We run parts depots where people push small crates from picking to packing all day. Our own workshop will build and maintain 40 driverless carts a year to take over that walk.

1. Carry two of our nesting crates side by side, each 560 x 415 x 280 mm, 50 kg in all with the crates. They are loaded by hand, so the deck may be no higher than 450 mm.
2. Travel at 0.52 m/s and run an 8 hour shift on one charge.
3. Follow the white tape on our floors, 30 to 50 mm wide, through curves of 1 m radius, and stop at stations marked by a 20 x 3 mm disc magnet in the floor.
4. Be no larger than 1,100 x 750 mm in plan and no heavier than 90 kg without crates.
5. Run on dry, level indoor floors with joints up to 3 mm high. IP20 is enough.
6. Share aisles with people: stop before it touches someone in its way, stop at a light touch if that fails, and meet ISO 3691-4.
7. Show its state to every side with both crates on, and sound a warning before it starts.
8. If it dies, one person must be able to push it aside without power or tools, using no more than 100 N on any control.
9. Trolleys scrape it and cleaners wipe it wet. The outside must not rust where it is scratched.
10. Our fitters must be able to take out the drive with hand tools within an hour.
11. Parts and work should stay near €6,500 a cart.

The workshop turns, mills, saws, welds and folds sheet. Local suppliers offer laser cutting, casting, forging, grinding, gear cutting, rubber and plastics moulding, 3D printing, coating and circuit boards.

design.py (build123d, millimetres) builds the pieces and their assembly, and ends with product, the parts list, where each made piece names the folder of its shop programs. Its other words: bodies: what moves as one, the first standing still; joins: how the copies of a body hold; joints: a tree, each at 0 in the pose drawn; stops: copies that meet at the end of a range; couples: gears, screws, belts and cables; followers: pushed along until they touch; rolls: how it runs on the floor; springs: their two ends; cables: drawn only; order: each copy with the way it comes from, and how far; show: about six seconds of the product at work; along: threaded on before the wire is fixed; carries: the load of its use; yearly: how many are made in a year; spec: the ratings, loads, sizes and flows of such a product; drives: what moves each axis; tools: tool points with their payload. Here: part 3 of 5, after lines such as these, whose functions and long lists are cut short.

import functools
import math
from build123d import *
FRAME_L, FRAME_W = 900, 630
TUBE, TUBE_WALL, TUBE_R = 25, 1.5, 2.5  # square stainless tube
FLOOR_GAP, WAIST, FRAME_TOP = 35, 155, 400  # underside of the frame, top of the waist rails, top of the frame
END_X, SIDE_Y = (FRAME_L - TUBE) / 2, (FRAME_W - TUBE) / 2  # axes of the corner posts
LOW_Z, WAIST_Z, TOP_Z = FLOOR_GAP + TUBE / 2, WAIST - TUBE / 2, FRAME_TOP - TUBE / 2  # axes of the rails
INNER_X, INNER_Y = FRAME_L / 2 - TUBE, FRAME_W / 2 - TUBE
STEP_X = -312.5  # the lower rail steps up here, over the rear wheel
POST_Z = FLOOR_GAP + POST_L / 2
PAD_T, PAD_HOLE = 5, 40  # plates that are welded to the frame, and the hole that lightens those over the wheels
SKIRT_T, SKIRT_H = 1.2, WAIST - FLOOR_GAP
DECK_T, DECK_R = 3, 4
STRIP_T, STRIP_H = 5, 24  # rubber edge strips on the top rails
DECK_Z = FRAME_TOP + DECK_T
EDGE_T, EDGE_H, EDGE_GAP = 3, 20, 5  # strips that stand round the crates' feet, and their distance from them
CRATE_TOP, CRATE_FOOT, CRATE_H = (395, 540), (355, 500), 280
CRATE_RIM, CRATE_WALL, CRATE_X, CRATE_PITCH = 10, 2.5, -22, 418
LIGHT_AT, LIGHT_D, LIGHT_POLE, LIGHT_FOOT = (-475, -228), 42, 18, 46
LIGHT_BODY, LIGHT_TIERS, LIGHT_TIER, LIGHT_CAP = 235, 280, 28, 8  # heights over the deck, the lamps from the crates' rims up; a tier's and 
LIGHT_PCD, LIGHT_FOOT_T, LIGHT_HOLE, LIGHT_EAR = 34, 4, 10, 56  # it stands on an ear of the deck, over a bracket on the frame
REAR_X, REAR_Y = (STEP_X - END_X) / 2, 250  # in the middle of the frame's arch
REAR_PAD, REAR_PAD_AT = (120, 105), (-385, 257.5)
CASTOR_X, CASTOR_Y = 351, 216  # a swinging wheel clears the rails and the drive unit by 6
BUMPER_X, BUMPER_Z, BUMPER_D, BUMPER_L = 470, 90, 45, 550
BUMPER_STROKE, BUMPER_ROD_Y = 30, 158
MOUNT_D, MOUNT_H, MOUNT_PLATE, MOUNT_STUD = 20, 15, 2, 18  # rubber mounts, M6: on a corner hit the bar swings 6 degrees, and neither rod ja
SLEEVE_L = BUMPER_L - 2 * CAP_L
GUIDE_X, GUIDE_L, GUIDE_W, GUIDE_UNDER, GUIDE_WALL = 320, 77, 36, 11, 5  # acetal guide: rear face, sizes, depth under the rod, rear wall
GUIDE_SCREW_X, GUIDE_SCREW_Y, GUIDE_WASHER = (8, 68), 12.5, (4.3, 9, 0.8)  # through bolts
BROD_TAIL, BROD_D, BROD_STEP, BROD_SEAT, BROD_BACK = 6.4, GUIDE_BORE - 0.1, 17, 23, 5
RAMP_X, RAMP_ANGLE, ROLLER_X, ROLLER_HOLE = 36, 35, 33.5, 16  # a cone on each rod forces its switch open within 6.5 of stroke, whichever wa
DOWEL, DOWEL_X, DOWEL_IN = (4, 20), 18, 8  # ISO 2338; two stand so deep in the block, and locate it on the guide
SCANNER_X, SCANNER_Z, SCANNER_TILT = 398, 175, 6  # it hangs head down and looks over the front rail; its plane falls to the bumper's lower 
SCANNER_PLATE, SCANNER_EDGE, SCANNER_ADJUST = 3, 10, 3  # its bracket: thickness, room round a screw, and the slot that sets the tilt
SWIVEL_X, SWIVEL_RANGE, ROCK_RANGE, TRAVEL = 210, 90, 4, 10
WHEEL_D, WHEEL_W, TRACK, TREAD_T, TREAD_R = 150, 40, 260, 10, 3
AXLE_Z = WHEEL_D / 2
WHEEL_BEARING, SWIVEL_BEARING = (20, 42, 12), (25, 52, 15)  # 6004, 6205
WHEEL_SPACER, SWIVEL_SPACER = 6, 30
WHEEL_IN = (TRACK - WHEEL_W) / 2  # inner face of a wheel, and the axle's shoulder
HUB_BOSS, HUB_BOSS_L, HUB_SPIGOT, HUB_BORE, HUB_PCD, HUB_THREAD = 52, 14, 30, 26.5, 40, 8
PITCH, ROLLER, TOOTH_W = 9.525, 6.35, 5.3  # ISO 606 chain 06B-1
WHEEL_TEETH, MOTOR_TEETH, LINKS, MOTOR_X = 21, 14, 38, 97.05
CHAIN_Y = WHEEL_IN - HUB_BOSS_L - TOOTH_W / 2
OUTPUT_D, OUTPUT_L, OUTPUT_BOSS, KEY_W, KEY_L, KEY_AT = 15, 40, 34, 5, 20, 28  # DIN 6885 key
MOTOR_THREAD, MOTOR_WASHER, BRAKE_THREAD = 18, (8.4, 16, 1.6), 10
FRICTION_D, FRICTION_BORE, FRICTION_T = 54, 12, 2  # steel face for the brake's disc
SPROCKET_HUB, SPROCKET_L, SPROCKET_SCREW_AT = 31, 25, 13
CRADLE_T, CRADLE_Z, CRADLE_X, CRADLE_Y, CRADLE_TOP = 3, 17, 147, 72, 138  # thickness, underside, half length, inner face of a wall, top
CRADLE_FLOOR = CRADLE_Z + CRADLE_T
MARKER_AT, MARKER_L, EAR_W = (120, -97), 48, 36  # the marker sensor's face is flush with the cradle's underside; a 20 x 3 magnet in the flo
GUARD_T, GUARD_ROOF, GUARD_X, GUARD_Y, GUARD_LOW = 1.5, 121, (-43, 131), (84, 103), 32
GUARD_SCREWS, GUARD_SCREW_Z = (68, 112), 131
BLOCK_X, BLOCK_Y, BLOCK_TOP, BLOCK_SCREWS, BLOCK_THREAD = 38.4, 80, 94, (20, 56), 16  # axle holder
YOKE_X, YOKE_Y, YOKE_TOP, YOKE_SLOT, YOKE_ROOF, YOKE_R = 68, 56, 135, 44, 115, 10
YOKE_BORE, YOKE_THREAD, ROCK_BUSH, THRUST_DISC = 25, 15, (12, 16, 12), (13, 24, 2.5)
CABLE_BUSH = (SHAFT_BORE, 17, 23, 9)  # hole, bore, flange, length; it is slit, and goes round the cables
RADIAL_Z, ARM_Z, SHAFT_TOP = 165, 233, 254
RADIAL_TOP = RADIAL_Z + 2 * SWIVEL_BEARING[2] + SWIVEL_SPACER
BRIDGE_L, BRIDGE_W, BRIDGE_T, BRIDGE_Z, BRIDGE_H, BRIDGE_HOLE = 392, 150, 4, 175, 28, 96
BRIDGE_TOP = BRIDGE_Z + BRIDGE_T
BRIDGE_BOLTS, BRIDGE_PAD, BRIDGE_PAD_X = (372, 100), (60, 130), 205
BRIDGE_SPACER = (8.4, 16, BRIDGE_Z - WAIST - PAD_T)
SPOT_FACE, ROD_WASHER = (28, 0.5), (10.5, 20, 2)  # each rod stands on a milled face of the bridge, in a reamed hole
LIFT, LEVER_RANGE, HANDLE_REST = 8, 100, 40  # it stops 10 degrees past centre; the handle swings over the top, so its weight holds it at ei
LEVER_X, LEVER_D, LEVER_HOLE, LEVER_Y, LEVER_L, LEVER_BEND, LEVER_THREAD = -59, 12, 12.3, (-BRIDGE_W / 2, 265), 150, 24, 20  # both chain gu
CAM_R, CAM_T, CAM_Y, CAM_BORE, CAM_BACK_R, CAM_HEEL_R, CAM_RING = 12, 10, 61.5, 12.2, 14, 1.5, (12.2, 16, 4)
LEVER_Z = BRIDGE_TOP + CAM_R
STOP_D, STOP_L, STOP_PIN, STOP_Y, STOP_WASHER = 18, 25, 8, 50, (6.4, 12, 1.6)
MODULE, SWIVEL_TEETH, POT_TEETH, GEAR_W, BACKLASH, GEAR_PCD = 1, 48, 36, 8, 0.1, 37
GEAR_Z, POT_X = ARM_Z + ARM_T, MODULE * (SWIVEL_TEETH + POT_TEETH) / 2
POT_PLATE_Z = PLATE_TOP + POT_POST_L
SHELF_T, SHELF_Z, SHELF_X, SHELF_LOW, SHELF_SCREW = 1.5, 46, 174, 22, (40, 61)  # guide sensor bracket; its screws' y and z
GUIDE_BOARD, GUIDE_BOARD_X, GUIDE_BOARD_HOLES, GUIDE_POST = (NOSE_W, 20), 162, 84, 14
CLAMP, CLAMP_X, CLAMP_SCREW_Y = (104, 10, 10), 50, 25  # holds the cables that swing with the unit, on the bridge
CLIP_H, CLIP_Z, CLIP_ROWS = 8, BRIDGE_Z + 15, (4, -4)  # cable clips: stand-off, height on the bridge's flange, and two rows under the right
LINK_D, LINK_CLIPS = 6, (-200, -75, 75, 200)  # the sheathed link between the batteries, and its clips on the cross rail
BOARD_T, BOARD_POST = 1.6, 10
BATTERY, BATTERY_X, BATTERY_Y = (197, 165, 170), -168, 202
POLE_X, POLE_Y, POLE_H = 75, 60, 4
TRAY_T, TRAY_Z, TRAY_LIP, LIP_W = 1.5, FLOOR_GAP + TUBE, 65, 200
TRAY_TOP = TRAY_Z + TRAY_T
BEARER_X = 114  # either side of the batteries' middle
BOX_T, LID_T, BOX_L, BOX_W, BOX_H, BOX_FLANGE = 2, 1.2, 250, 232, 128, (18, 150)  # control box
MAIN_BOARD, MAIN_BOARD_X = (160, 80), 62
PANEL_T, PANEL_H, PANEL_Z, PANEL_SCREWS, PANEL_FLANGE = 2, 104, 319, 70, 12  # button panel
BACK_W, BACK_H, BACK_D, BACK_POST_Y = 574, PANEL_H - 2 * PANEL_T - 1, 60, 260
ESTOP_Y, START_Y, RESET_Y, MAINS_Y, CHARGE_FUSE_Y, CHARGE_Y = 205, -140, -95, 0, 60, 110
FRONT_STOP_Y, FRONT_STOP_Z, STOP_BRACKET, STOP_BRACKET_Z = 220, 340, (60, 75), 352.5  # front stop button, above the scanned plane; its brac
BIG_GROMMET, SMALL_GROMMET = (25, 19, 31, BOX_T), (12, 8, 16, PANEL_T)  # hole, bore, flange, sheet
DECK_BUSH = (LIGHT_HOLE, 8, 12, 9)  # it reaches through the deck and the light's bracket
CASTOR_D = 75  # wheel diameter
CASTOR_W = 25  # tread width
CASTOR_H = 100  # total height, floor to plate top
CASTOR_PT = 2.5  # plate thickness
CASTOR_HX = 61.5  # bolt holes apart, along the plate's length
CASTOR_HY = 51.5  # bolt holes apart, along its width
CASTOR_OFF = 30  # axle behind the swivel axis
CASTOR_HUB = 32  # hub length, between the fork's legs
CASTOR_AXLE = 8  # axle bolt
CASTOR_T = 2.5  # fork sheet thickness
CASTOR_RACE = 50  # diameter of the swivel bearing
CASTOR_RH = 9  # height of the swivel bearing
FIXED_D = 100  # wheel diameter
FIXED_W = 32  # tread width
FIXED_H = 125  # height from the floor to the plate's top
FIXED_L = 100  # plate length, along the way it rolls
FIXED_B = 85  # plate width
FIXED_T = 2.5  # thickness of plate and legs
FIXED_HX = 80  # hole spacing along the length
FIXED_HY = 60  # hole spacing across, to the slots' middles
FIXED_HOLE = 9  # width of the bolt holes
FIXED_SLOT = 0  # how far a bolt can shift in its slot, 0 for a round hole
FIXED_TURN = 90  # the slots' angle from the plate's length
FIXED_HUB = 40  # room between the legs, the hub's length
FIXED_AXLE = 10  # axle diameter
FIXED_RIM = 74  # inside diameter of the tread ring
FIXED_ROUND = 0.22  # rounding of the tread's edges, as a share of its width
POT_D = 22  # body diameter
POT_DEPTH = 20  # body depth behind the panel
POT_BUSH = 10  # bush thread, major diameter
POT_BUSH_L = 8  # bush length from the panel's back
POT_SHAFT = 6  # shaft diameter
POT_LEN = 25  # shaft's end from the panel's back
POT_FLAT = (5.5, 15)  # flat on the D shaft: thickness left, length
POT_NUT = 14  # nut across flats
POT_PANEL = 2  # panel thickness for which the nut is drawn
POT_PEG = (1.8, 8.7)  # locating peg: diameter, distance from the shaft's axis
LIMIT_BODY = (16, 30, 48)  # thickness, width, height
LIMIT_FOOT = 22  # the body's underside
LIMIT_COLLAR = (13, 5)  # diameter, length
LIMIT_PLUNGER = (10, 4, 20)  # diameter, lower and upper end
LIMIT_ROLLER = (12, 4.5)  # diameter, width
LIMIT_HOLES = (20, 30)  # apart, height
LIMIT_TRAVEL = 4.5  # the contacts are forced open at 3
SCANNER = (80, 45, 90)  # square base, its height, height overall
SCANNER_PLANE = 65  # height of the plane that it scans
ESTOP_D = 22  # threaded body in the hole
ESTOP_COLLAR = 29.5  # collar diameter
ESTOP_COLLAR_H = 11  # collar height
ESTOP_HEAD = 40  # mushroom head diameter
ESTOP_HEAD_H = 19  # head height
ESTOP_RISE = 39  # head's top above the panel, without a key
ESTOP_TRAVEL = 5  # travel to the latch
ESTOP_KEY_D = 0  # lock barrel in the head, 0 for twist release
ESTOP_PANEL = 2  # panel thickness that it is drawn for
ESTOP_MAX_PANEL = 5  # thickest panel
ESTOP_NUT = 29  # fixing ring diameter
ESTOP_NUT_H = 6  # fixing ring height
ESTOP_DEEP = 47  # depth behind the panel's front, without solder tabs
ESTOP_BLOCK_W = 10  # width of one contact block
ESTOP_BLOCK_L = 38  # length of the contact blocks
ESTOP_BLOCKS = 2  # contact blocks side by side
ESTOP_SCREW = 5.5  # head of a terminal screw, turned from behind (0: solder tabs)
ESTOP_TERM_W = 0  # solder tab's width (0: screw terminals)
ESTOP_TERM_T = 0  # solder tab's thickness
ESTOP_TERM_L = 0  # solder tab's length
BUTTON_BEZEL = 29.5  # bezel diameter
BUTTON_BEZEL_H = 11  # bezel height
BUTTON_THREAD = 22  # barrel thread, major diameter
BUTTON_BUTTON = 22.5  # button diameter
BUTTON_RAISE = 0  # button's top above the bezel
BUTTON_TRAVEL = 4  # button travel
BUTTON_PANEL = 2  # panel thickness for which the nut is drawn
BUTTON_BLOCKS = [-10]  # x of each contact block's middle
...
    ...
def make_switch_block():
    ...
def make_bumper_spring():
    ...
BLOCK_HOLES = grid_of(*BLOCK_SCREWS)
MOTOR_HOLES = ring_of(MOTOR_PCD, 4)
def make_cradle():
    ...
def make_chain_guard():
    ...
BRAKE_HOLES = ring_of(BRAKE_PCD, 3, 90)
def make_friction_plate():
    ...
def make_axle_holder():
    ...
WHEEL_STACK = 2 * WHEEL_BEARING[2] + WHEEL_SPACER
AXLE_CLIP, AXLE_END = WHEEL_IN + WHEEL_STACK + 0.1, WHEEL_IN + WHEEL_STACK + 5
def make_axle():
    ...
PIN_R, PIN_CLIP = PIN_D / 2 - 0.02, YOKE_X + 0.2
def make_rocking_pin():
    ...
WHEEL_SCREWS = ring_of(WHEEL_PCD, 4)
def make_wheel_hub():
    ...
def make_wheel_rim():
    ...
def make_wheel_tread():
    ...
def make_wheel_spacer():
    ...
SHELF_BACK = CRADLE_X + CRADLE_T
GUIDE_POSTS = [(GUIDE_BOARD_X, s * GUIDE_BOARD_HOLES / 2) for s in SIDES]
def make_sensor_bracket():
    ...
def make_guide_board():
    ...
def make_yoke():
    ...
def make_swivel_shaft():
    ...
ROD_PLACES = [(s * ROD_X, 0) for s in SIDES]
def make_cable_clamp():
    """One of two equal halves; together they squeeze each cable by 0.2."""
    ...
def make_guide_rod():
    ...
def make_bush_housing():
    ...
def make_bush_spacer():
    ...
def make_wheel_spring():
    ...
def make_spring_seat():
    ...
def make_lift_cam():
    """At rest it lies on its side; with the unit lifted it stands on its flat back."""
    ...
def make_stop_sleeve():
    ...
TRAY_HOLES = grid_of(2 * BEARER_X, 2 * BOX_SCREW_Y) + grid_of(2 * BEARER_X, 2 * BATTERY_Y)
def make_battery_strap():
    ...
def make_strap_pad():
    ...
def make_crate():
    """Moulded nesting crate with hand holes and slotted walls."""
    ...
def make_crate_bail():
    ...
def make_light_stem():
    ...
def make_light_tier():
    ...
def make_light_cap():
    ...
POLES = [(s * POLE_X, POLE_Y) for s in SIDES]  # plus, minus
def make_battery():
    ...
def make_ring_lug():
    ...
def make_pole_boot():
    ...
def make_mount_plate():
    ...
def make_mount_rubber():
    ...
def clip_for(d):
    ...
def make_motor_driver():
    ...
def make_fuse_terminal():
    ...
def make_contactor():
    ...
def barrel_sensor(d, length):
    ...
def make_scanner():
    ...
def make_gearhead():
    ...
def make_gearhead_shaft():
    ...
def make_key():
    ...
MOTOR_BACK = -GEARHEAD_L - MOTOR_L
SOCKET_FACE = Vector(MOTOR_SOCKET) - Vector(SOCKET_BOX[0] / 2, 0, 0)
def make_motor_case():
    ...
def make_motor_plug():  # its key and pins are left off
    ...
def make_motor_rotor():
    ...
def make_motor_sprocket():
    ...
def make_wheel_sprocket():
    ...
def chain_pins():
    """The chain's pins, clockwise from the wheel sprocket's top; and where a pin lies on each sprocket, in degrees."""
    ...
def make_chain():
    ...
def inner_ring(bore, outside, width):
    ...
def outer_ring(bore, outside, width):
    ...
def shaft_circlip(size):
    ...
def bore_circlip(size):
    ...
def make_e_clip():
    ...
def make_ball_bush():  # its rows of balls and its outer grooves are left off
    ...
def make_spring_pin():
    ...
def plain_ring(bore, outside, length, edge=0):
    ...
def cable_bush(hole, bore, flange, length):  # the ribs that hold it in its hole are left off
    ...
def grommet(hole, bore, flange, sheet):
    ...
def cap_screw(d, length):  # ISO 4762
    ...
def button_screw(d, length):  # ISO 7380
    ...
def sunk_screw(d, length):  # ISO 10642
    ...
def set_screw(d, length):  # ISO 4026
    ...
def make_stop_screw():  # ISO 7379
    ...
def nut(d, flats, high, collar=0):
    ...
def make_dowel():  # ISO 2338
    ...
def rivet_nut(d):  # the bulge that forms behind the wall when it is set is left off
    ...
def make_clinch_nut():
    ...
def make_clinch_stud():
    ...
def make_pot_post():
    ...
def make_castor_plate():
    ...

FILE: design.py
def make_castor_fork():
    top, axle = -CASTOR_PT - CASTOR_RH, CASTOR_D / 2 - CASTOR_H
    with BuildPart() as fork:
        with BuildSketch(Plane.YZ):  # bent sheet: a crown and two legs
            with Locations((0, top - CASTOR_H)):
                RectangleRounded(CASTOR_HUB + 2 * CASTOR_T, 2 * CASTOR_H, 2.5 * CASTOR_T)
                RectangleRounded(CASTOR_HUB, 2 * CASTOR_H - 2 * CASTOR_T, 1.5 * CASTOR_T, mode=Mode.SUBTRACT)
        extrude(amount=2 * CASTOR_D, both=True)
        with BuildSketch(Plane.XZ):  # outline from the side
            with Locations((-CASTOR_OFF, axle)):
                Circle(1.3 * CASTOR_AXLE)
            with Locations((0, top - CASTOR_RH / 2)):
                Rectangle(CASTOR_RACE, CASTOR_RH)
            make_hull()
        extrude(amount=CASTOR_D, both=True, mode=Mode.INTERSECT)
        with Locations((0, 0, top)):  # lower ball race
            Cone(CASTOR_RACE / 2, 0.46 * CASTOR_RACE, 0.5 * CASTOR_RH, align=(Align.CENTER, Align.CENTER, Align.MIN))
        with Locations((0, 0, top)):
            Cylinder(CASTOR_AXLE / 2 + 1.1, 3 * CASTOR_RH, mode=Mode.SUBTRACT)
        with Locations(Location((-CASTOR_OFF, 0, axle), (90, 0, 0))):
            Cylinder(CASTOR_AXLE / 2, CASTOR_HUB + 2 * CASTOR_T + 1.6 * CASTOR_AXLE)
        for side in (-1, 1):  # bolt head and nut
            with BuildSketch(Plane((-CASTOR_OFF, side * (CASTOR_HUB / 2 + CASTOR_T), axle), (1, 0, 0), (0, side, 0))):
                RegularPolygon(0.8 * CASTOR_AXLE, 6, major_radius=False)
            extrude(amount=0.65 * CASTOR_AXLE)
    return fork.part


def make_castor_wheel():
    with BuildPart() as wheel:
        with Locations(Location((-CASTOR_OFF, 0, CASTOR_D / 2 - CASTOR_H), (90, 0, 0))):
            Cylinder(CASTOR_D / 2, CASTOR_W)
        fillet(wheel.edges().filter_by(GeomType.CIRCLE), 0.16 * CASTOR_W)
        for side in (-1, 1):
            with Locations(Location((-CASTOR_OFF, side * CASTOR_W / 2, CASTOR_D / 2 - CASTOR_H), (90, 0, 0))):
                Cylinder(0.38 * CASTOR_D, 0.06 * CASTOR_W, mode=Mode.SUBTRACT)  # the rim lies in from the tread
                Cylinder(0.33 * CASTOR_D, 0.6 * CASTOR_W, mode=Mode.SUBTRACT)
        with Locations(Location((-CASTOR_OFF, 0, CASTOR_D / 2 - CASTOR_H), (90, 0, 0))):
            Cylinder(0.9 * CASTOR_AXLE + 2, CASTOR_HUB - 0.4)
            Cylinder(CASTOR_AXLE / 2 + 0.1, 2 * CASTOR_HUB, mode=Mode.SUBTRACT)
    return wheel.part


def make_fixed_bracket():
    z = FIXED_D / 2 - FIXED_H
    with BuildPart() as bracket:
        with Locations((0, 0, -FIXED_T / 2)):
            Box(FIXED_L, FIXED_B, FIXED_T)
        fillet(bracket.edges().filter_by(Axis.Z), FIXED_L * 0.08)
        with BuildSketch():
            for s, t in [(-1, -1), (-1, 1), (1, -1), (1, 1)]:
                with Locations((s * FIXED_HX / 2, t * FIXED_HY / 2)):
                    RectangleRounded(FIXED_HOLE + FIXED_SLOT, FIXED_HOLE, FIXED_HOLE * 0.499, rotation=s * t * FIXED_TURN)
        extrude(amount=-FIXED_T, mode=Mode.SUBTRACT)
        for s in (-1, 1):  # the legs taper from the plate to the axle
            with BuildSketch(Plane.XZ.offset(s * (FIXED_HUB + FIXED_T) / 2)):
                with Locations((0, -FIXED_T / 2)):
                    Rectangle(FIXED_L * 0.56, FIXED_T)
                with Locations((0, z)):
                    Circle(FIXED_AXLE * 1.3)
                make_hull()
            extrude(amount=FIXED_T / 2, both=True)
            with BuildSketch(Plane.XZ.offset(s * (FIXED_HUB / 2 + FIXED_T + FIXED_AXLE * 0.3))):  # bolt head and nut
                with Locations((0, z)):
                    RegularPolygon(FIXED_AXLE * 0.8, 6, major_radius=False)
            extrude(amount=FIXED_AXLE * 0.3, both=True)
        with Locations(Location((0, 0, z), (90, 0, 0))):
            Cylinder(FIXED_AXLE / 2, FIXED_HUB + 2 * FIXED_T)
    return bracket.part


def make_fixed_wheel():
    with BuildPart() as wheel:
        with Locations(Location((0, 0, FIXED_D / 2 - FIXED_H), (90, 0, 0))):
            Cylinder(FIXED_D / 2, FIXED_W)
            fillet(wheel.edges().filter_by(GeomType.CIRCLE), FIXED_W * FIXED_ROUND)
            Cylinder(FIXED_RIM / 2, FIXED_W, mode=Mode.SUBTRACT)
            Cylinder(FIXED_RIM / 2, FIXED_W * 0.4)  # the wheel's web, set in from the tread
            Cylinder(FIXED_AXLE * 1.15, FIXED_HUB - 0.4)
            Cylinder(FIXED_AXLE / 2 + 0.1, FIXED_HUB, mode=Mode.SUBTRACT)
    return wheel.part


def make_pot_body():
    with BuildPart() as body:
        Cylinder(POT_D / 2, POT_DEPTH, align=HIGH)
        fillet(body.edges().sort_by(Axis.Z)[0], 0.8)
        Cylinder(POT_BUSH / 2, POT_BUSH_L, align=LOW)
        chamfer(body.edges().sort_by(Axis.Z)[-1], 0.3)
        with Locations((POT_PEG[1], 0, 0)):
            Cylinder(POT_PEG[0] / 2, POT_PANEL - 0.5, align=LOW)
        with Locations((0, 0, -1.5)):
            Cylinder(POT_SHAFT / 2 + 0.06, POT_BUSH_L + 2, align=LOW, mode=Mode.SUBTRACT)
    return body.part


def make_pot_shaft():
    thick, length = POT_FLAT
    with BuildPart() as shaft:
        with Locations((0, 0, POT_LEN)):
            Cylinder(POT_SHAFT / 2, POT_LEN + 1.4, align=HIGH)
        chamfer(shaft.edges().sort_by(Axis.Z)[-1], 0.4)
        with Locations((thick, 0, POT_LEN)):
            Box(POT_SHAFT, POT_SHAFT, length, align=HIGH, mode=Mode.SUBTRACT)
    return shaft.part


def make_pot_nut():
    with BuildPart() as nut:
        with BuildSketch(Plane.XY.offset(POT_PANEL)):
            Circle(POT_NUT / 2 + 0.8)  # washer
        extrude(amount=0.5)
        with BuildSketch(Plane.XY.offset(POT_PANEL + 0.5)):
            RegularPolygon(POT_NUT / 2, 6, major_radius=False)
        extrude(amount=2)
        with Locations((0, 0, POT_PANEL)):
            Cylinder(POT_BUSH / 2 + 0.03, 10, mode=Mode.SUBTRACT)
    return nut.part


def make_limit_body():
    d, _, top = LIMIT_PLUNGER
    with BuildPart() as body:
        with Locations((0, 0, LIMIT_FOOT)):
            Box(*LIMIT_BODY, align=LOW)
            fillet(body.edges().filter_by(Axis.X), 2)
            Cylinder(LIMIT_COLLAR[0] / 2, LIMIT_COLLAR[1], align=HIGH)
        Hole(d / 2 + 0.05, top + LIMIT_TRAVEL)
        with Locations(*[at((0, s * LIMIT_HOLES[0] / 2, LIMIT_HOLES[1]), (1, 0, 0)) for s in SIDES]):
            Hole(4.3 / 2)
    return body.part


def make_limit_plunger():  # the roller turns in the plunger's fork
    (d, low, top), (roller, width) = LIMIT_PLUNGER, LIMIT_ROLLER
    with BuildPart() as plunger:
        with Locations((0, 0, low)):
            Cylinder(d / 2, top - low, align=LOW)
        with Locations((0, 0, roller / 2)):
            Cylinder(roller / 2, width, rotation=(90, 0, 0))
    return plunger.part


def make_estop_body():
    with BuildPart() as body:
        Cylinder(ESTOP_COLLAR / 2, ESTOP_COLLAR_H, align=(Align.CENTER, Align.CENTER, Align.MIN))
        fillet(body.edges().group_by(Axis.Z)[-1], 1.2)
        Cylinder(ESTOP_D / 2, ESTOP_MAX_PANEL + ESTOP_NUT_H + 2, rotation=(180, 0, 0), align=(Align.CENTER, Align.CENTER, Align.MIN))
        with Locations((0, 0, ESTOP_COLLAR_H)):
            Cylinder(0.41 * ESTOP_D + 0.15, 2 * ESTOP_TRAVEL + 2, mode=Mode.SUBTRACT)  # the head's stem slides here
    return body.part


def make_estop_head():
    with BuildPart() as head:
        with Locations((0, 0, ESTOP_RISE - ESTOP_HEAD_H / 2)):
            Cylinder(ESTOP_HEAD / 2, ESTOP_HEAD_H)
        fillet(head.edges().group_by(Axis.Z)[-1], 0.5 * ESTOP_HEAD_H)
        fillet(head.edges().group_by(Axis.Z)[0], 1.5)
        with Locations((0, 0, ESTOP_COLLAR_H - 0.8)):
            Cylinder(0.41 * ESTOP_D, ESTOP_RISE - ESTOP_COLLAR_H - 2, align=(Align.CENTER, Align.CENTER, Align.MIN))
        if ESTOP_KEY_D:
            with Locations((0, 0, ESTOP_RISE - 1)):
                Cylinder(ESTOP_KEY_D / 2, 5, align=(Align.CENTER, Align.CENTER, Align.MIN))
            with Locations((0, 0, ESTOP_RISE + 4)):
                Box(2, 0.55 * ESTOP_KEY_D, 6, mode=Mode.SUBTRACT)  # keyway
        else:
            with BuildSketch(Plane.XY.offset(ESTOP_RISE)):  # arrows that show the way to turn
                for a in (0, 120, 240):
                    SlotArc(CenterArc((0, 0), 0.19 * ESTOP_HEAD, a, 60), 0.035 * ESTOP_HEAD)
                    with Locations(Location((0.19 * ESTOP_HEAD * math.cos(math.radians(a)), 0.19 * ESTOP_HEAD * math.sin(math.radians(a)), 0), (0, 0, a + 30))):
                        RegularPolygon(0.07 * ESTOP_HEAD, 3)
            extrude(amount=-0.7, mode=Mode.SUBTRACT)
    return head.part


def make_estop_nut():
    with BuildPart() as nut:
        with Locations((0, 0, -ESTOP_PANEL - ESTOP_NUT_H / 2)):
            Cylinder(ESTOP_NUT / 2, ESTOP_NUT_H)
            with PolarLocations(ESTOP_NUT / 2, 12):
                Cylinder(0.05 * ESTOP_NUT, ESTOP_NUT_H, mode=Mode.SUBTRACT)
            Cylinder(ESTOP_D / 2, ESTOP_NUT_H, mode=Mode.SUBTRACT)
    return nut.part


def make_estop_contacts():
    top = -ESTOP_MAX_PANEL - ESTOP_NUT_H - 2
    with BuildPart() as contacts:
        with Locations((0, 0, top - 3)):
            Box(ESTOP_COLLAR, ESTOP_COLLAR, 6)  # coupling on the body's end
        fillet(contacts.edges().filter_by(Axis.Z), 2)
        with Locations((0, 0, (top - 6 - ESTOP_DEEP) / 2)):
            with GridLocations(ESTOP_BLOCK_W, 0, ESTOP_BLOCKS, 1):
                Box(ESTOP_BLOCK_W - 0.3, ESTOP_BLOCK_L, ESTOP_DEEP + top - 6)
        if ESTOP_SCREW:
            with GridLocations(ESTOP_BLOCK_W, ESTOP_BLOCK_L, ESTOP_BLOCKS, 2):
                with Locations((0, 0, 8 - ESTOP_DEEP)):
                    Box(4.5, 12, 4.5, mode=Mode.SUBTRACT)  # the wire goes in at the block's end
            with GridLocations(ESTOP_BLOCK_W, ESTOP_BLOCK_L - 10, ESTOP_BLOCKS, 2):
                with Locations((0, 0, -ESTOP_DEEP)):
                    Cylinder(ESTOP_SCREW / 2 + 0.5, 6, mode=Mode.SUBTRACT)
                with Locations((0, 0, 2.2 - ESTOP_DEEP)):
                    Cylinder(ESTOP_SCREW / 2, 2.4)  # terminal screw, sunk
                with Locations((0, 0, 1 - ESTOP_DEEP)):
                    Box(ESTOP_SCREW, 1, 1.6, mode=Mode.SUBTRACT)
        else:
            with Locations((0, 0, -ESTOP_DEEP - ESTOP_TERM_L / 2)):
                with GridLocations(ESTOP_BLOCK_W, ESTOP_BLOCK_L - 1.6 * ESTOP_TERM_W, ESTOP_BLOCKS, 2):
                    Box(ESTOP_TERM_W, ESTOP_TERM_T, ESTOP_TERM_L)
    return contacts.part

def make_button_barrel():
    with BuildPart() as barrel:
        with Locations((0, 0, BUTTON_BEZEL_H / 2)):
            Cylinder(BUTTON_BEZEL / 2, BUTTON_BEZEL_H)
        chamfer(barrel.edges().sort_by(Axis.Z)[-1], 2.2)
        with Locations((0, 0, -9)):
            Cylinder(BUTTON_THREAD / 2, 18)
        with Locations((0, 0, 1)):
            Cylinder(BUTTON_BUTTON / 2 + 0.15, 20, align=(Align.CENTER, Align.CENTER, Align.MIN), mode=Mode.SUBTRACT)
        with Locations((0, BUTTON_THREAD / 2, -0.8)):
            Box(3, 2.4, 1.6)  # key for the notch in the panel
    return barrel.part


def make_button_button():
    with BuildPart() as button:
        with Locations((0, 0, 1.2 + BUTTON_TRAVEL)):
            Cylinder(BUTTON_BUTTON / 2, BUTTON_BEZEL_H + BUTTON_RAISE - 1.2 - BUTTON_TRAVEL, align=(Align.CENTER, Align.CENTER, Align.MIN))
        fillet(button.edges().sort_by(Axis.Z)[-1], 0.8)
    return button.part


def make_button_nut():
    with BuildPart() as nut:
        with BuildSketch(Plane.XY.offset(-BUTTON_PANEL)):
            Circle(14)
            with PolarLocations(14, 12):
                Circle(1, mode=Mode.SUBTRACT)  # grips for the ring spanner
            Circle(BUTTON_THREAD / 2 + 0.05, mode=Mode.SUBTRACT)
        extrude(amount=-5)
    return nut.part


def make_button_blocks():
    with BuildPart() as blocks:
        with BuildSketch(Plane.XY.offset(-14)):
            RectangleRounded(30, BUTTON_BLOCK_L, 2)  # collar that clips on the barrel
        extrude(amount=-10)
        with Locations((0, 0, -14)):
            Cylinder(BUTTON_THREAD / 2 + 0.05, 8, mode=Mode.SUBTRACT)
        with Locations(*[(x, 0, -12 - BUTTON_DEPTH / 2) for x in BUTTON_BLOCKS]):
            Box(9.6, BUTTON_BLOCK_L - 2, BUTTON_DEPTH - 24)
        with Locations(*[(x, s * (BUTTON_BLOCK_L / 2 - 6), -BUTTON_DEPTH) for x in BUTTON_BLOCKS for s in (-1, 1)]):
            Cylinder(3.3, 8, mode=Mode.SUBTRACT)  # terminal screws
        with Locations(*[(x, s * (BUTTON_BLOCK_L / 2 - 6), -BUTTON_DEPTH + 3) for x in BUTTON_BLOCKS for s in (-1, 1)]):
            Cylinder(2.8, 2.4)
            Box(6, 0.8, 1.2, align=(Align.CENTER, Align.CENTER, Align.MAX), mode=Mode.SUBTRACT)
    return blocks.part


def make_mains_plate():
    with BuildPart() as plate:
        with Locations((0, 0, MAINS_PLATE / 2)):
            Box(MAINS_A, MAINS_A, MAINS_PLATE)
        fillet(plate.edges().filter_by(Axis.Z), 3)
        fillet(plate.edges().group_by(Axis.Z)[-1], 1)
        with Locations((0, 0, MAINS_PLATE)):
            Cylinder(MAINS_KNOB_D / 2 + 0.5, 3, mode=Mode.SUBTRACT)  # the knob's seat
            for a in MAINS_ANGLES:  # a mark for each position
                with Locations(Location((0, 0, 0), (0, 0, -a))):
                    with Locations((0, MAINS_KNOB_D / 2 + 2.8, 0)):
                        Box(1, 3, 0.8, mode=Mode.SUBTRACT)
        Cylinder(MAINS_CENTRE / 2 - 1, 4 * MAINS_PLATE, mode=Mode.SUBTRACT)
        with GridLocations(MAINS_E, MAINS_E, 2, 2):
            Cylinder(MAINS_SCREW / 2 + 0.1, 4 * MAINS_PLATE, mode=Mode.SUBTRACT)
            with Locations((0, 0, MAINS_PLATE)):
                Cylinder(MAINS_SCREW + 0.1, 5, mode=Mode.SUBTRACT)
    return plate.part


def make_mains_body():
    with BuildPart() as body:
        with Locations((0, 0, -MAINS_PANEL - MAINS_BASE / 2)):
            Box(MAINS_B, MAINS_B, MAINS_BASE)
        fillet(body.edges().filter_by(Axis.Z), 4)
        for k in range(MAINS_STAGES):
            z = -MAINS_PANEL - MAINS_BASE - k * MAINS_STAGE
            with BuildSketch(Plane.XY.offset(z)):
                RectangleRounded(MAINS_B - 3, MAINS_B - 3, 2)
            extrude(amount=-0.6)
            with BuildSketch(Plane.XY.offset(z - 0.6)):
                RectangleRounded(MAINS_B, MAINS_B - 3, 2)
            extrude(amount=0.6 - MAINS_STAGE)
            with Locations(*[(x * MAINS_B / 2, y * MAINS_B / 4, z - MAINS_STAGE / 2) for x in (-1, 1) for y in (-1, 1)]):
                Box(9, 0.2 * MAINS_B, MAINS_STAGE - 2.6, mode=Mode.SUBTRACT)  # room for the wires
            with Locations(*[Location((x * (MAINS_B / 2 - 3.5), y * MAINS_B / 4, z - MAINS_STAGE / 2), (0, 90, 0)) for x in (-1, 1) for y in (-1, 1)]):
                Cylinder(MAINS_STAGE / 2 - 1.8, 4)  # terminal screws
        with BuildSketch(Plane.XY.offset(-MAINS_PANEL - MAINS_BASE - MAINS_STAGES * MAINS_STAGE)):
            RectangleRounded(MAINS_B - 6, MAINS_B - 6, 3)
        extrude(amount=-2)
        with Locations((0, 0, -MAINS_PANEL)):
            Cylinder(MAINS_CENTRE / 2 - 2, 2 * MAINS_PLATE + 1, mode=Mode.SUBTRACT)  # the shaft's socket
            with GridLocations(MAINS_E, MAINS_E, 2, 2):
                Cylinder(MAINS_SCREW / 2, 24, mode=Mode.SUBTRACT)  # threads for the fixing screws, 12 deep
    return body.part


def make_mains_knob():
    with BuildPart() as knob:
        with Locations((0, 0, MAINS_PLATE + 1)):
            Cylinder(MAINS_KNOB_D / 2, 4.6)
        with BuildSketch(Plane.XY.offset(MAINS_PLATE + 3)):
            SlotOverall(MAINS_GRIP, 0.27 * MAINS_KNOB_D, rotation=90)
        extrude(amount=MAINS_KNOB_H - 3, taper=3)
        fillet(knob.edges().group_by(Axis.Z)[-1], 1)
        with Locations((0, 0.3 * MAINS_GRIP, MAINS_PLATE + MAINS_KNOB_H)):
            Box(1.2, 0.3 * MAINS_GRIP, 0.8, mode=Mode.SUBTRACT)  # pointer line
        with Locations((0, 0, -MAINS_PANEL / 2)):
            Cylinder(MAINS_CENTRE / 2 - 2.1, 2 * MAINS_PLATE + MAINS_PANEL)  # shaft into the switch
    return knob.part


def make_charge_shell():
    with BuildPart() as shell:
        with BuildSketch(Plane.XY.offset(-CHARGE_BACK)):
            Circle(CHARGE_REAR / 2)
        extrude(amount=CHARGE_BACK)
        with BuildSketch(Plane.XY.offset(-CHARGE_FT)):
            Circle(CHARGE_FLANGE / 2)
        extrude(amount=CHARGE_FT)
        with BuildSketch():
            Circle(CHARGE_THREAD / 2)
        extrude(amount=CHARGE_FRONT)
        chamfer(shell.faces().sort_by(Axis.Z)[-1].edges(), 0.4)
        Hole(CHARGE_INSIDE / 2)
        with Locations((0, CHARGE_INSIDE / 2, 0)):  # the slot for the plug's key
            Box(2.2, 1.2, CHARGE_FRONT + 1, align=(Align.CENTER, Align.CENTER, Align.MIN), mode=Mode.SUBTRACT)
    return shell.part


def make_charge_insert():
    with BuildPart() as insert:
        with Locations((0, 0, -CHARGE_BACK)):
            Cylinder(CHARGE_INSIDE / 2 + 0.02, CHARGE_BACK + 1, align=LOW)
        Cylinder(CHARGE_INSIDE / 2 - 1.2, CHARGE_FRONT - 1, align=LOW)  # shrouds the contacts, which are live
        with Locations(*ring_of(CHARGE_PC, CHARGE_RING)):
            Hole(CHARGE_SLEEVE[0] / 2 - 0.01)
    return insert.part


def make_charge_contacts():
    with BuildPart() as contacts:
        with BuildSketch(Plane.XY.offset(-CHARGE_BACK - CHARGE_CUP)):
            with Locations(*ring_of(CHARGE_PC, CHARGE_RING)):
                Circle(CHARGE_SLEEVE[0] / 2)
                Circle(CHARGE_SLEEVE[1] / 2, mode=Mode.SUBTRACT)
        extrude(amount=CHARGE_CUP + CHARGE_BACK + CHARGE_FRONT - CHARGE_SUNK)
    return contacts.part


def make_charge_nut():
    with BuildPart() as nut:
        with BuildSketch(Plane.XY.offset(2)):
            RegularPolygon(CHARGE_NUT / 2, 6, major_radius=False)
            Circle(CHARGE_THREAD / 2 + 0.04, mode=Mode.SUBTRACT)
        extrude(amount=CHARGE_NUTT)
    return nut.part


def brake_bars(d, low, high):
    """Upright round bars where the three screws pass."""
    with BuildPart() as bars:
        with Locations(*[(BRAKE_PCD / 2 * math.cos(math.radians(a)), BRAKE_PCD / 2 * math.sin(math.radians(a)), (low + high) / 2) for a in (90, 210, 330)]):
            Cylinder(d / 2, high - low)
    return bars.part


def make_brake_body():
    low = BRAKE_DISC + BRAKE_PLATE + BRAKE_GAP
    with BuildPart() as body:
        with Locations((0, 0, (low + BRAKE_L) / 2)):
            Cylinder(BRAKE_OD / 2, BRAKE_L - low)
        chamfer(body.edges().group_by(Axis.Z)[-1], 0.01 * BRAKE_OD)
        with Locations((0, 0, BRAKE_L)):
            Cylinder(BRAKE_PCD * 0.36, 1.6, mode=Mode.SUBTRACT)  # shallow recess on the back
        add(brake_bars(BRAKE_SLEEVE, 0, low + 1))
        with Locations((0, 0, BRAKE_L / 2)):
            Cylinder(BRAKE_HUB / 2 + 0.5, BRAKE_L, mode=Mode.SUBTRACT)
        add(brake_bars(BRAKE_HOLE, 0, BRAKE_L), mode=Mode.SUBTRACT)
        with Locations((0, -BRAKE_OD / 2, low + 0.3 * (BRAKE_L - low))):
            Box(2 * BRAKE_WIRE + 1, 6, BRAKE_WIRE + 1, mode=Mode.SUBTRACT)  # where the leads come out
    return body.part


def make_brake_plate():
    low = BRAKE_DISC
    with BuildPart() as plate:
        with Locations((0, 0, low + BRAKE_PLATE / 2)):
            Cylinder(BRAKE_OD / 2 - 0.5, BRAKE_PLATE)
            Cylinder(BRAKE_HUB / 2 + 0.5, BRAKE_PLATE, mode=Mode.SUBTRACT)
        add(brake_bars(BRAKE_SLEEVE + 0.4, low, low + BRAKE_PLATE), mode=Mode.SUBTRACT)  # it slides on the sleeves
    return plate.part


def make_brake_rotor():
    with BuildPart() as rotor:
        with Locations((0, 0, BRAKE_DISC / 2)):
            Cylinder((BRAKE_PCD - BRAKE_SLEEVE) / 2 - 1, BRAKE_DISC)
        with Locations((0, 0, BRAKE_HL / 2)):
            Cylinder(BRAKE_HUB / 2, BRAKE_HL)
            Cylinder(BRAKE_BORE / 2, BRAKE_HL, mode=Mode.SUBTRACT)
            Box(BRAKE_KEY, BRAKE_BORE / 2 + BRAKE_KH, BRAKE_HL, align=(Align.CENTER, Align.MIN, Align.CENTER), mode=Mode.SUBTRACT)
    return rotor.part


# ================================================================ places
X, Y, Z = Vector(1, 0, 0), Vector(0, 1, 0), Vector(0, 0, 1)
TOP_SIDE_RAILS = [at((0, s * SIDE_Y, TOP_Z), Z, -s * X) for s in SIDES]
TOP_END_RAILS = [at((s * END_X, 0, TOP_Z), Z, s * Y) for s in SIDES]
REAR_POSTS = [at((-END_X, s * SIDE_Y, POST_Z), (-1, 0, 0), Z) for s in SIDES]
SIDE_RAILS = [at((END_X / 2, s * SIDE_Y, z), (0, s, 0)) for s in SIDES for z in (LOW_Z, WAIST_Z)]
FRONT_RAILS = [at((END_X, 0, z), (1, 0, 0)) for z in (LOW_Z, WAIST_Z)]
BEARERS = [at((BATTERY_X + s * BEARER_X, 0, LOW_Z), UP, Y) for s in SIDES]


def seats(tube, places, lift=0):
    """Where a tube has its rivet nuts."""
    return [place * at((x, 0, TUBE / 2 + lift)) for place in places for x, _, thread in tube[2] if thread]


DECK_SEATS = seats(TOP_SIDE_RAIL, TOP_SIDE_RAILS) + seats(TOP_END_RAIL, TOP_END_RAILS)
SKIRT_SEATS = seats(SIDE_RAIL, SIDE_RAILS) + seats(FRONT_RAIL, FRONT_RAILS) + [p for p in seats(REAR_POST, REAR_POSTS) if p.position.Z < WAIST]
PANEL_SEATS = [p for p in seats(REAR_POST, REAR_POSTS) if p.position.Z > WAIST]
REAR_WHEELS = [Pos(REAR_X, s * REAR_Y, FIXED_H) for s in SIDES]
CASTORS = [Pos(CASTOR_X, s * CASTOR_Y, CASTOR_H) for s in SIDES]
GUIDES = [Pos(GUIDE_X, s * BUMPER_ROD_Y, BUMPER_Z) for s in SIDES]
SWITCHES = [g * at((ROLLER_X, 0, BROD_TAIL / 2), UP, s * X) for g, s in zip(GUIDES, SIDES)]  # the cables leave outward
BLOCKS = [g * Pos(0, 0, BRACKET_OVER) for g in GUIDES]
FORWARD, BACKWARD, OVER = at((0, 0, 0), (1, 0, 0)), at((0, 0, 0), (-1, 0, 0), -Y), at((0, 0, 0), DOWN)
SCANNER_MOUNT = at((SCANNER_X, -BRIDGE_W / 2, SCANNER_Z), OUT)
SCANNER_PLACE = Pos(SCANNER_X, -BRIDGE_W / 2 - SCANNER_PLATE - SCANNER[0] / 2, SCANNER_Z) * Rot(0, SCANNER_TILT, 0) * Pos(0, 0, SCANNER_PLANE) * OVER

UNIT = Pos(SWIVEL_X, 0, 0)
HALVES = [UNIT, UNIT * Rot(0, 0, 180)]  # the right drive is the left one, turned round
WHEEL_PHASE, MOTOR_PHASE = chain_pins()[1:]
ON_AXLE = [half * at((0, 0, AXLE_Z), (0, 1, 0)) for half in HALVES]  # z runs outward
HUBS = [p * Pos(0, 0, WHEEL_IN) * Rot(0, 0, WHEEL_PHASE) for p in ON_AXLE]
WHEEL_BEARINGS = [hub * Pos(0, 0, z) for hub in HUBS for z in (0, WHEEL_BEARING[2] + WHEEL_SPACER)]
MOTORS = [p * Pos(MOTOR_X, 0, CRADLE_Y) for p in ON_AXLE]
OUTPUTS = [p * Rot(0, 0, MOTOR_PHASE) for p in MOTORS]
MOTOR_SPROCKETS = [p * Pos(0, 0, CHAIN_Y - CRADLE_Y) for p in OUTPUTS]
BRAKES = [p * at((0, 0, MOTOR_BACK - FRICTION_T), DOWN) for p in MOTORS]
MOTOR_PLUGS = [p * at(SOCKET_FACE, (-1, 0, 0)) for p in MOTORS]
SWIVEL_BEARINGS = [UNIT * Pos(0, 0, z) for z in (RADIAL_Z, RADIAL_TOP - SWIVEL_BEARING[2])]
RODS = [UNIT * Pos(x, y, 0) for x, y in ROD_PLACES]
LEVER = UNIT * at((LEVER_X, 0, LEVER_Z), OUT)
HANDLE = LEVER * Rot(0, 0, HANDLE_REST) * OVER
POT = UNIT * at((POT_X, 0, POT_PLATE_Z + POT_PANEL), DOWN)
POT_GEAR = UNIT * Pos(POT_X, 0, GEAR_Z) * Rot(0, 0, 180 / POT_TEETH)
GUIDE_SENSOR = UNIT * at((GUIDE_BOARD_X, 0, SHELF_Z + SHELF_T - GUIDE_POST), DOWN, Y)

BOX = Pos(BATTERY_X, 0, TRAY_TOP)
IN_BOX = BOX * Pos(0, 0, BOX_T)
BATTERIES = [BOX * Pos(0, s * BATTERY_Y, 0) * Rot(0, 0, 90 - 90 * s) for s in SIDES]
STRAPS = [BOX * Pos(0, s * BATTERY_Y, 0) for s in SIDES]
LUGS = [battery * Pos(x, y, BATTERY[2] + POLE_H) * Rot(0, 0, a) for battery, turns in zip(BATTERIES, ((0, 180), (180, 180))) for (x, y), a in zip(POLES, turns)]
CONTROLLER = BOX * Pos(MAIN_BOARD_X, 0, BOARD_POST) * Rot(0, 0, 90)
PANEL = at((-FRAME_L / 2, 0, PANEL_Z), (-1, 0, 0), -Y)
PANEL_FLOOR = PANEL * Pos(0, 0, -BACK_D - BOX_T)
ESTOPS = [PANEL * Pos(-s * ESTOP_Y, 0, PANEL_T) for s in SIDES]
FRONT_STOP = Pos(INNER_X, FRONT_STOP_Y, FRONT_STOP_Z) * FORWARD
BUTTONS = [PANEL * Pos(-y, 0, PANEL_T) for y in (START_Y, RESET_Y)]
MAINS, CHARGE = PANEL * Pos(-MAINS_Y, 0, PANEL_T), PANEL * Pos(-CHARGE_Y, 0, 0)
CHARGE_HOLDER = PANEL * Pos(-CHARGE_FUSE_Y, 0, PANEL_T)
LIGHT = Pos(*LIGHT_AT, DECK_Z)
MOUNTS = [g * Pos(BROD_END, 0, 0) * FORWARD for g in GUIDES]
CLAMP_PLACE = Pos(CLAMP_X - CLAMP[2] / 2, 0, BRIDGE_TOP) * FORWARD
CLIPS = ([at((x, BRIDGE_W / 2, CLIP_Z), (0, 1, 0)) for x in (50, 110)] + [at((x, s * INNER_Y, WAIST_Z), (0, -s, 0)) for s in SIDES for x in (100, 275)]
         + [at((x + 3 * row, row - SIDE_Y, WAIST - TUBE), DOWN) for row in CLIP_ROWS for x in (100, 245)])
CRATES = [Pos(CRATE_X + s * CRATE_PITCH / 2, 0, DECK_Z) for s in SIDES]
SIDE_EDGES = [Pos(CRATE_X, s * (CRATE_FOOT[1] / 2 + EDGE_GAP + EDGE_T / 2), DECK_Z) for s in SIDES]
END_EDGES = [Pos(CRATE_X + s * ((CRATE_PITCH + CRATE_FOOT[0]) / 2 + EDGE_GAP + EDGE_T / 2), 0, DECK_Z) * Rot(0, 0, 90) for s in SIDES]

if __name__ == "__main__":
    top_side_rail, top_end_rail, post, rear_post, side_rail, front_rail = make_top_side_rail(), make_top_end_rail(), make_post(), make_rear_post(), make_side_rail(), make_front_rail()
    cross_rail, bearer, arch_rail, step_post, battery_rail = make_cross_rail(), make_bearer(), make_arch_rail(), make_step_post(), make_battery_rail()
    rear_pad, bridge_pad, side_skirt, side_strip, cable_clamp = make_rear_pad(), make_bridge_pad(), make_side_skirt(), make_side_strip(), make_cable_clamp()
    bumper_cap, bumper_rod, bumper_guide, switch_block, bumper_spring, e_clip = make_bumper_cap(), make_bumper_rod(), make_bumper_guide(), make_switch_block(), make_bumper_spring(), make_e_clip()
    chain_guard, wheel_hub, wheel_rim, wheel_tread, wheel_spacer = make_chain_guard(), make_wheel_hub(), make_wheel_rim(), make_wheel_tread(), make_wheel_spacer()
    dowel, guide_washer, link_clip, fuse_terminal = make_dowel(), plain_ring(*GUIDE_WASHER), clip_for(LINK_D), make_fuse_terminal()
    guide_rod, bush_housing, wheel_spring, spring_seat, stop_sleeve = make_guide_rod(), make_bush_housing(), make_wheel_spring(), make_spring_seat(), make_stop_sleeve()
    ball_bush, bush_spacer, housing_clip, rod_washer = make_ball_bush(), make_bush_spacer(), bore_circlip(28), plain_ring(*ROD_WASHER)
    lift_cam, cam_pin, cam_ring = make_lift_cam(), make_spring_pin(), plain_ring(*CAM_RING)
    battery_strap, strap_pad, battery, ring_lug, motor_driver = make_battery_strap(), make_strap_pad(), make_battery(), make_ring_lug(), make_motor_driver()
    pole_boot, mount_plate, mount_rubber, cable_clip, stop_washer = make_pole_boot(), make_mount_plate(), make_mount_rubber(), clip_for(4), plain_ring(*STOP_WASHER)
    crate, crate_bail, light_tier = make_crate(), make_crate_bail(), make_light_tier()
    side_edge, end_edge = make_side_edge(), make_end_edge()
    castor_plate, castor_fork, castor_wheel, fixed_bracket, fixed_wheel = make_castor_plate(), make_castor_fork(), make_castor_wheel(), make_fixed_bracket(), make_fixed_wheel()
    gearhead, gearhead_shaft, motor_case, motor_rotor, key = make_gearhead(), make_gearhead_shaft(), make_motor_case(), make_motor_rotor(), make_key()
    friction_plate, brake_body, brake_plate, brake_rotor, motor_plug, motor_washer = make_friction_plate(), make_brake_body(), make_brake_plate(), make_brake_rotor(), make_motor_plug(), plain_ring(*MOTOR_WASHER)
    motor_sprocket, wheel_sprocket, chain = make_motor_sprocket(), make_wheel_sprocket(), make_chain()
    limit_body, limit_plunger, slim_contactor = make_limit_body(), make_limit_plunger(), make_contactor()
    estop_body, estop_head, estop_nut, estop_contacts = make_estop_body(), make_estop_head(), make_estop_nut(), make_estop_contacts()
    button_barrel, button_button, button_nut, button_blocks = make_button_barrel(), make_button_button(), make_button_nut(), make_button_blocks()
    wheel_inner, wheel_outer, swivel_inner, swivel_outer = inner_ring(*WHEEL_BEARING), outer_ring(*WHEEL_BEARING), inner_ring(*SWIVEL_BEARING), outer_ring(*SWIVEL_BEARING)
    axle_clip, shaft_clip, hub_clip = shaft_circlip(20), shaft_circlip(25), bore_circlip(42)
    rock_bush, thrust_disc, bridge_spacer = plain_ring(*ROCK_BUSH, 0.4), plain_ring(*THRUST_DISC), plain_ring(*BRIDGE_SPACER)
    board_post, guide_post, stop_screw, pot_post, back_post = plain_ring(3, 4.2, BOARD_POST), plain_ring(3, 4.2, GUIDE_POST), make_stop_screw(), make_pot_post(), nut(4, 7, BACK_D)
    rivet_nut_4, rivet_nut_5, clinch_nut, clinch_stud, big_grommet = rivet_nut(4), rivet_nut(5), make_clinch_nut(), make_clinch_stud(), grommet(*BIG_GROMMET)
    nut_4, nut_8, nut_10, nut_12 = nut(4, 7, 3.2, 1.8), nut(8, 13, 6.8, 2.4), nut(10, 16, 8.4, 3), nut(12, 18, 6)
    m3x6, m4x8, m4x12, m4x35, m5x10, m5x12 = button_screw(3, 6), button_screw(4, 8), button_screw(4, 12), button_screw(4, 35), button_screw(5, 10), button_screw(5, 12)
    m4x25, m5x16, m6x10, m6x16, m8x20, m8x35 = button_screw(4, 25), button_screw(5, 16), button_screw(6, 10), button_screw(6, 16), button_screw(8, 20), button_screw(8, 35)
    cap_3x35, cap_4x16, cap_6x20, sunk_4x12, set_5x6 = cap_screw(3, 35), cap_screw(4, 16), cap_screw(6, 20), sunk_screw(4, 12), set_screw(5, 6)

    assembly = Compound(children=[
        *[p * top_side_rail for p in TOP_SIDE_RAILS],  # Top side rail
        *[p * top_end_rail for p in TOP_END_RAILS],  # Top end rail
        *[at((x, s * SIDE_Y, POST_Z), (1, 0, 0), Z) * post for x in (END_X, 0) for s in SIDES],  # Post
        *[p * rear_post for p in REAR_POSTS],  # Rear post
        *[p * side_rail for p in SIDE_RAILS],  # Side rail
        *[p * front_rail for p in FRONT_RAILS],  # Front rail
        *[at((x, 0, z), UP, Y) * cross_rail for x, z in ((0, TOP_Z), (0, WAIST_Z), (-END_X, WAIST_Z))],  # Cross rail
        *[p * bearer for p in BEARERS],  # Bearer
        *[at(((STEP_X - INNER_X) / 2, s * SIDE_Y, WAIST_Z), OUT) * arch_rail for s in SIDES],  # Arch rail
        *[at((STEP_X, s * SIDE_Y, (LOW_Z + WAIST_Z) / 2), (0, 1, 0), Z) * step_post for s in SIDES],  # Step post
        *[at(((STEP_X - TUBE / 2) / 2, s * SIDE_Y, LOW_Z), OUT) * battery_rail for s in SIDES],  # Battery rail
        *[at((REAR_PAD_AT[0], s * REAR_PAD_AT[1], FIXED_H + (1 - s) * PAD_T / 2), (0, 0, s)) * rear_pad for s in SIDES],  # Rear pad
        CASTORS[0] * make_left_castor_bracket(),  # Left castor bracket-1
        CASTORS[1] * make_right_castor_bracket(),  # Right castor bracket-1
        *[half * Pos(BRIDGE_PAD_X, 0, WAIST) * bridge_pad for half in HALVES],  # Bridge pad
        Pos(*LIGHT_AT, FRAME_TOP - PAD_T) * make_light_bracket(),  # Light bracket-1
        Pos(INNER_X - PANEL_T, FRONT_STOP_Y, STOP_BRACKET_Z) * FORWARD * make_stop_button_bracket(),  # Stop button bracket-1
        *[p * rivet_nut_4 for p in DECK_SEATS],  # Deck rivet nut
        *[p * rivet_nut_5 for p in SKIRT_SEATS + PANEL_SEATS + [BOX * Pos(x, y, -TRAY_T) for x, y in TRAY_HOLES]],  # Rivet nut
        *[at((END_X / 2, s * FRAME_W / 2, FLOOR_GAP + SKIRT_H / 2), (0, s, 0)) * side_skirt for s in SIDES],  # Side skirt
        Pos(FRAME_L / 2, 0, FLOOR_GAP + SKIRT_H / 2) * FORWARD * make_front_plate(),  # Front plate-1
        Pos(-FRAME_L / 2, 0, FLOOR_GAP + SKIRT_H / 2) * BACKWARD * make_rear_plate(),  # Rear plate-1
        *[p * Pos(0, 0, SKIRT_T) * m5x12 for p in SKIRT_SEATS],  # Skirt screw
        *[at((0, s * FRAME_W / 2, FRAME_TOP - STRIP_H / 2), (0, s, 0)) * side_strip for s in SIDES],  # Side strip
        Pos(FRAME_L / 2, 0, FRAME_TOP - STRIP_H / 2) * FORWARD * make_front_strip(),  # Front strip-1
        Pos(-FRAME_L / 2, 0, FRAME_TOP - STRIP_H / 2) * BACKWARD * make_rear_strip(),  # Rear strip-1
        Pos(0, 0, FRAME_TOP) * make_deck(),  # Deck-1
        *[p * side_edge for p in SIDE_EDGES],  # Side edge
        *[p * end_edge for p in END_EDGES],  # End edge
        *[p * Pos(0, 0, DECK_T) * sunk_4x12 for p in DECK_SEATS],  # Deck screw
        LIGHT * cable_bush(*DECK_BUSH),  # Deck bush-1
        LIGHT * make_light_stem(),  # Light stem-1
        LIGHT * Pos(0, 0, LIGHT_TIERS) * light_tier,  # Green lamp-1
        LIGHT * Pos(0, 0, LIGHT_TIERS + LIGHT_TIER) * light_tier,  # Amber lamp-1
        LIGHT * Pos(0, 0, LIGHT_TIERS + 2 * LIGHT_TIER) * light_tier,  # Red lamp-1
        LIGHT * Pos(0, 0, LIGHT_TIERS + 3 * LIGHT_TIER) * make_light_cap(),  # Light cap-1
        *[Pos(x, y, DECK_Z + LIGHT_FOOT_T) * m4x12 for x, y in LIGHT_SCREWS],  # Light screw
        *[p * crate for p in CRATES],  # Crate
        *[p * Rot(0, 0, a) * crate_bail for p in CRATES for a in (0, 180)],  # Crate bail

        *[p * fixed_bracket for p in REAR_WHEELS],  # Rear wheel bracket
        *[p * fixed_wheel for p in REAR_WHEELS],  # Rear wheel
        *[p * Pos(x, y, -FIXED_T) * OVER * m8x20 for p in REAR_WHEELS for x, y in grid_of(FIXED_HX, FIXED_HY)],  # Rear wheel screw
        *[p * Pos(x, y, PAD_T) * nut_8 for p in REAR_WHEELS for x, y in grid_of(FIXED_HX, FIXED_HY)],  # Rear wheel nut
        *[p * Rot(0, 0, 90) * castor_plate for p in CASTORS],  # Castor plate
        *[p * castor_fork for p in CASTORS],  # Castor fork
        *[p * castor_wheel for p in CASTORS],  # Castor wheel
        *[p * Pos(x, y, -CASTOR_PT) * OVER * m8x20 for p in CASTORS for x, y in grid_of(CASTOR_HY, CASTOR_HX)],  # Castor screw
        *[p * Pos(x, y, PAD_T) * nut_8 for p in CASTORS for x, y in grid_of(CASTOR_HY, CASTOR_HX)],  # Castor nut

        Pos(BUMPER_X, 0, BUMPER_Z) * BACKWARD * make_bumper_core(),  # Bumper core-1
        Pos(BUMPER_X, 0, BUMPER_Z) * BACKWARD * make_bumper_sleeve(),  # Bumper sleeve-1
        *[at((BUMPER_X, s * SLEEVE_L / 2, BUMPER_Z), (0, s, 0)) * bumper_cap for s in SIDES],  # Bumper cap
        *[p * FORWARD * bumper_rod for p in GUIDES],  # Bumper rod
        *[p * end * mount_plate for p in MOUNTS for end in (Pos(), Pos(0, 0, MOUNT_H) * OVER)],  # Mount plate
        *[p * mount_rubber for p in MOUNTS],  # Mount rubber
        *[p * Pos(GUIDE_L, 0, 0) * FORWARD * bumper_spring for p in GUIDES],  # Bumper spring
        *[p * bumper_guide for p in GUIDES],  # Bumper guide
        *[p * Pos(x, y, -GUIDE_UNDER) * OVER * guide_washer for p in GUIDES for x, y in GUIDE_SCREWS],  # Guide washer
        *[p * Pos(x, y, -GUIDE_UNDER - GUIDE_WASHER[2]) * OVER * m4x35 for p in GUIDES for x, y in GUIDE_SCREWS],  # Guide screw
        *[p * Pos(x, y, 0) * nut_4 for p in BLOCKS for x, y in GUIDE_SCREWS[2:]],  # Guide nut
        *[p * at((0, 0, 0), -X, Z) * e_clip for p in GUIDES],  # Rod clip
        *[p * switch_block for p in BLOCKS],  # Switch block
        *[p * Pos(x, y, DOWEL_IN - DOWEL[1]) * dowel for p in BLOCKS for x, y in GUIDE_DOWELS],  # Switch dowel
        *[p * limit_body for p in SWITCHES],  # Bumper switch
        *[p * limit_plunger for p in SWITCHES],  # Switch plunger
        *[p * Pos(x + LIMIT_BODY[0], y, z) * FORWARD * m4x25 for p in BLOCKS for x, y, z in LIMIT_SCREWS],  # Switch screw
        SCANNER_MOUNT * make_scanner_bracket(),  # Scanner bracket-1
        SCANNER_PLACE * make_scanner(),  # Laser scanner-1

        *[SCANNER_MOUNT * Pos(x, y, 0) * OVER * m5x10 for x, y in SCANNER_SCREWS],  # Scanner screw
        *[SCANNER_MOUNT * Pos(x, y, SCANNER_PLATE) * m5x10 for x, y in FOOT_SCREWS],  # Scanner bracket screw

        UNIT * Pos(0, 0, CRADLE_Z) * make_cradle(),  # Cradle-1
        UNIT * Pos(0, 0, AXLE_Z) * make_axle_holder(),  # Axle holder-1
        *[UNIT * Pos(x, y, CRADLE_Z) * OVER * m6x16 for x, y in BLOCK_HOLES],  # Axle holder screw
        ON_AXLE[0] * make_axle(),  # Axle-1
        UNIT * Pos(-YOKE_X / 2 - 0.1, 0, AXLE_Z) * FORWARD * make_rocking_pin(),  # Rocking pin-1
        UNIT * Pos(PIN_CLIP - YOKE_X / 2 - 0.05, 0, AXLE_Z) * FORWARD * shaft_circlip(12),  # Pin circlip-1
        *[half * Pos(BLOCK_X / 2, 0, AXLE_Z) * FORWARD * thrust_disc for half in HALVES],  # Thrust disc
        *[p * gearhead for p in MOTORS],  # Gearhead
        *[p * motor_case for p in MOTORS],  # Motor
        *[p * motor_rotor for p in MOTORS],  # Rotor
        *[p * gearhead_shaft for p in OUTPUTS],  # Gearhead shaft
        *[p * Pos(x, y, CRADLE_T) * motor_washer for p in MOTORS for x, y in MOTOR_HOLES],  # Motor washer
        *[p * Pos(x, y, CRADLE_T + MOTOR_WASHER[2]) * m8x20 for p in MOTORS for x, y in MOTOR_HOLES],  # Motor screw
        *[p * motor_plug for p in MOTOR_PLUGS],  # Motor plug
        *[p * Pos(0, 0, -FRICTION_T) * friction_plate for p in BRAKES],  # Friction plate
        *[p * brake_body for p in BRAKES],  # Brake
        *[p * brake_plate for p in BRAKES],  # Brake plate
        *[p * brake_rotor for p in BRAKES],  # Brake disc
        *[p * Pos(x, y, BRAKE_L) * cap_3x35 for p in BRAKES for x, y in BRAKE_HOLES],  # Brake screw
        *[p * Pos(OUTPUT_D / 2 - 3, 0, KEY_AT) * key for p in OUTPUTS],  # Key
        *[p * motor_sprocket for p in MOTOR_SPROCKETS],  # Motor sprocket
        *[p * Pos(SPROCKET_HUB / 2, 0, SPROCKET_SCREW_AT) * FORWARD * set_5x6 for p in MOTOR_SPROCKETS],  # Sprocket set screw
        *[p * Pos(0, 0, CHAIN_Y) * chain for p in ON_AXLE],  # Chain
        *[half * Pos(0, CRADLE_Y + CRADLE_T, GUARD_ROOF) * chain_guard for half in HALVES],  # Chain guard
        *[half * at((x, CRADLE_Y + CRADLE_T + GUARD_T, GUARD_SCREW_Z), (0, 1, 0)) * m3x6 for half in HALVES for x in GUARD_SCREWS],  # Guard screw
        *[p * wheel_hub for p in HUBS],  # Wheel hub
        *[p * wheel_rim for p in HUBS],  # Wheel rim
        *[p * wheel_tread for p in HUBS],  # Wheel tread
        *[p * Pos(x, y, WHEEL_W) * m5x16 for p in HUBS for x, y in WHEEL_SCREWS],  # Wheel screw
        *[p * Pos(0, 0, CHAIN_Y - WHEEL_IN) * wheel_sprocket for p in HUBS],  # Wheel sprocket
        *[p * Pos(x, y, -HUB_BOSS_L - TOOTH_W) * OVER * m4x12 for p in HUBS for x, y in ring_of(HUB_PCD, 4)],  # Sprocket screw
        *[p * wheel_inner for p in WHEEL_BEARINGS],  # Wheel bearing inner ring
        *[p * wheel_outer for p in WHEEL_BEARINGS],  # Wheel bearing outer ring
        *[p * Pos(0, 0, WHEEL_BEARING[2]) * wheel_spacer for p in HUBS],  # Wheel spacer
        *[p * Pos(0, 0, WHEEL_STACK + 0.05) * hub_clip for p in HUBS],  # Hub circlip
        *[p * Pos(0, 0, AXLE_CLIP + 0.05) * axle_clip for p in ON_AXLE],  # Axle circlip
        UNIT * Pos(*MARKER_AT, CRADLE_Z) * barrel_sensor(12, MARKER_L),  # Marker sensor-1
        UNIT * Pos(*MARKER_AT, CRADLE_FLOOR) * nut_12,  # Marker nut-1
        UNIT * Pos(SHELF_BACK, 0, SHELF_Z) * make_sensor_bracket(),  # Sensor bracket-1
        *[UNIT * Pos(SHELF_BACK + SHELF_T, s * SHELF_SCREW[0], SHELF_SCREW[1]) * FORWARD * m3x6 for s in SIDES],  # Bracket screw
        *[UNIT * Pos(x, y, SHELF_Z + SHELF_T) * OVER * guide_post for x, y in GUIDE_POSTS],  # Guide board standoff
        GUIDE_SENSOR * make_guide_board(),  # Guide board-1
        *[GUIDE_SENSOR * Pos(s * GUIDE_BOARD_HOLES / 2, 0, BOARD_T) * m3x6 for s in SIDES],  # Guide board screw

        UNIT * Pos(0, 0, AXLE_Z) * make_yoke(),  # Yoke-1
        *[half * Pos(YOKE_SLOT / 2, 0, AXLE_Z) * FORWARD * rock_bush for half in HALVES],  # Rocking bush
        UNIT * Pos(0, 0, YOKE_TOP) * make_swivel_shaft(),  # Swivel shaft-1
        UNIT * Pos(0, 0, SHAFT_TOP) * cable_bush(*CABLE_BUSH),  # Cable bush-1
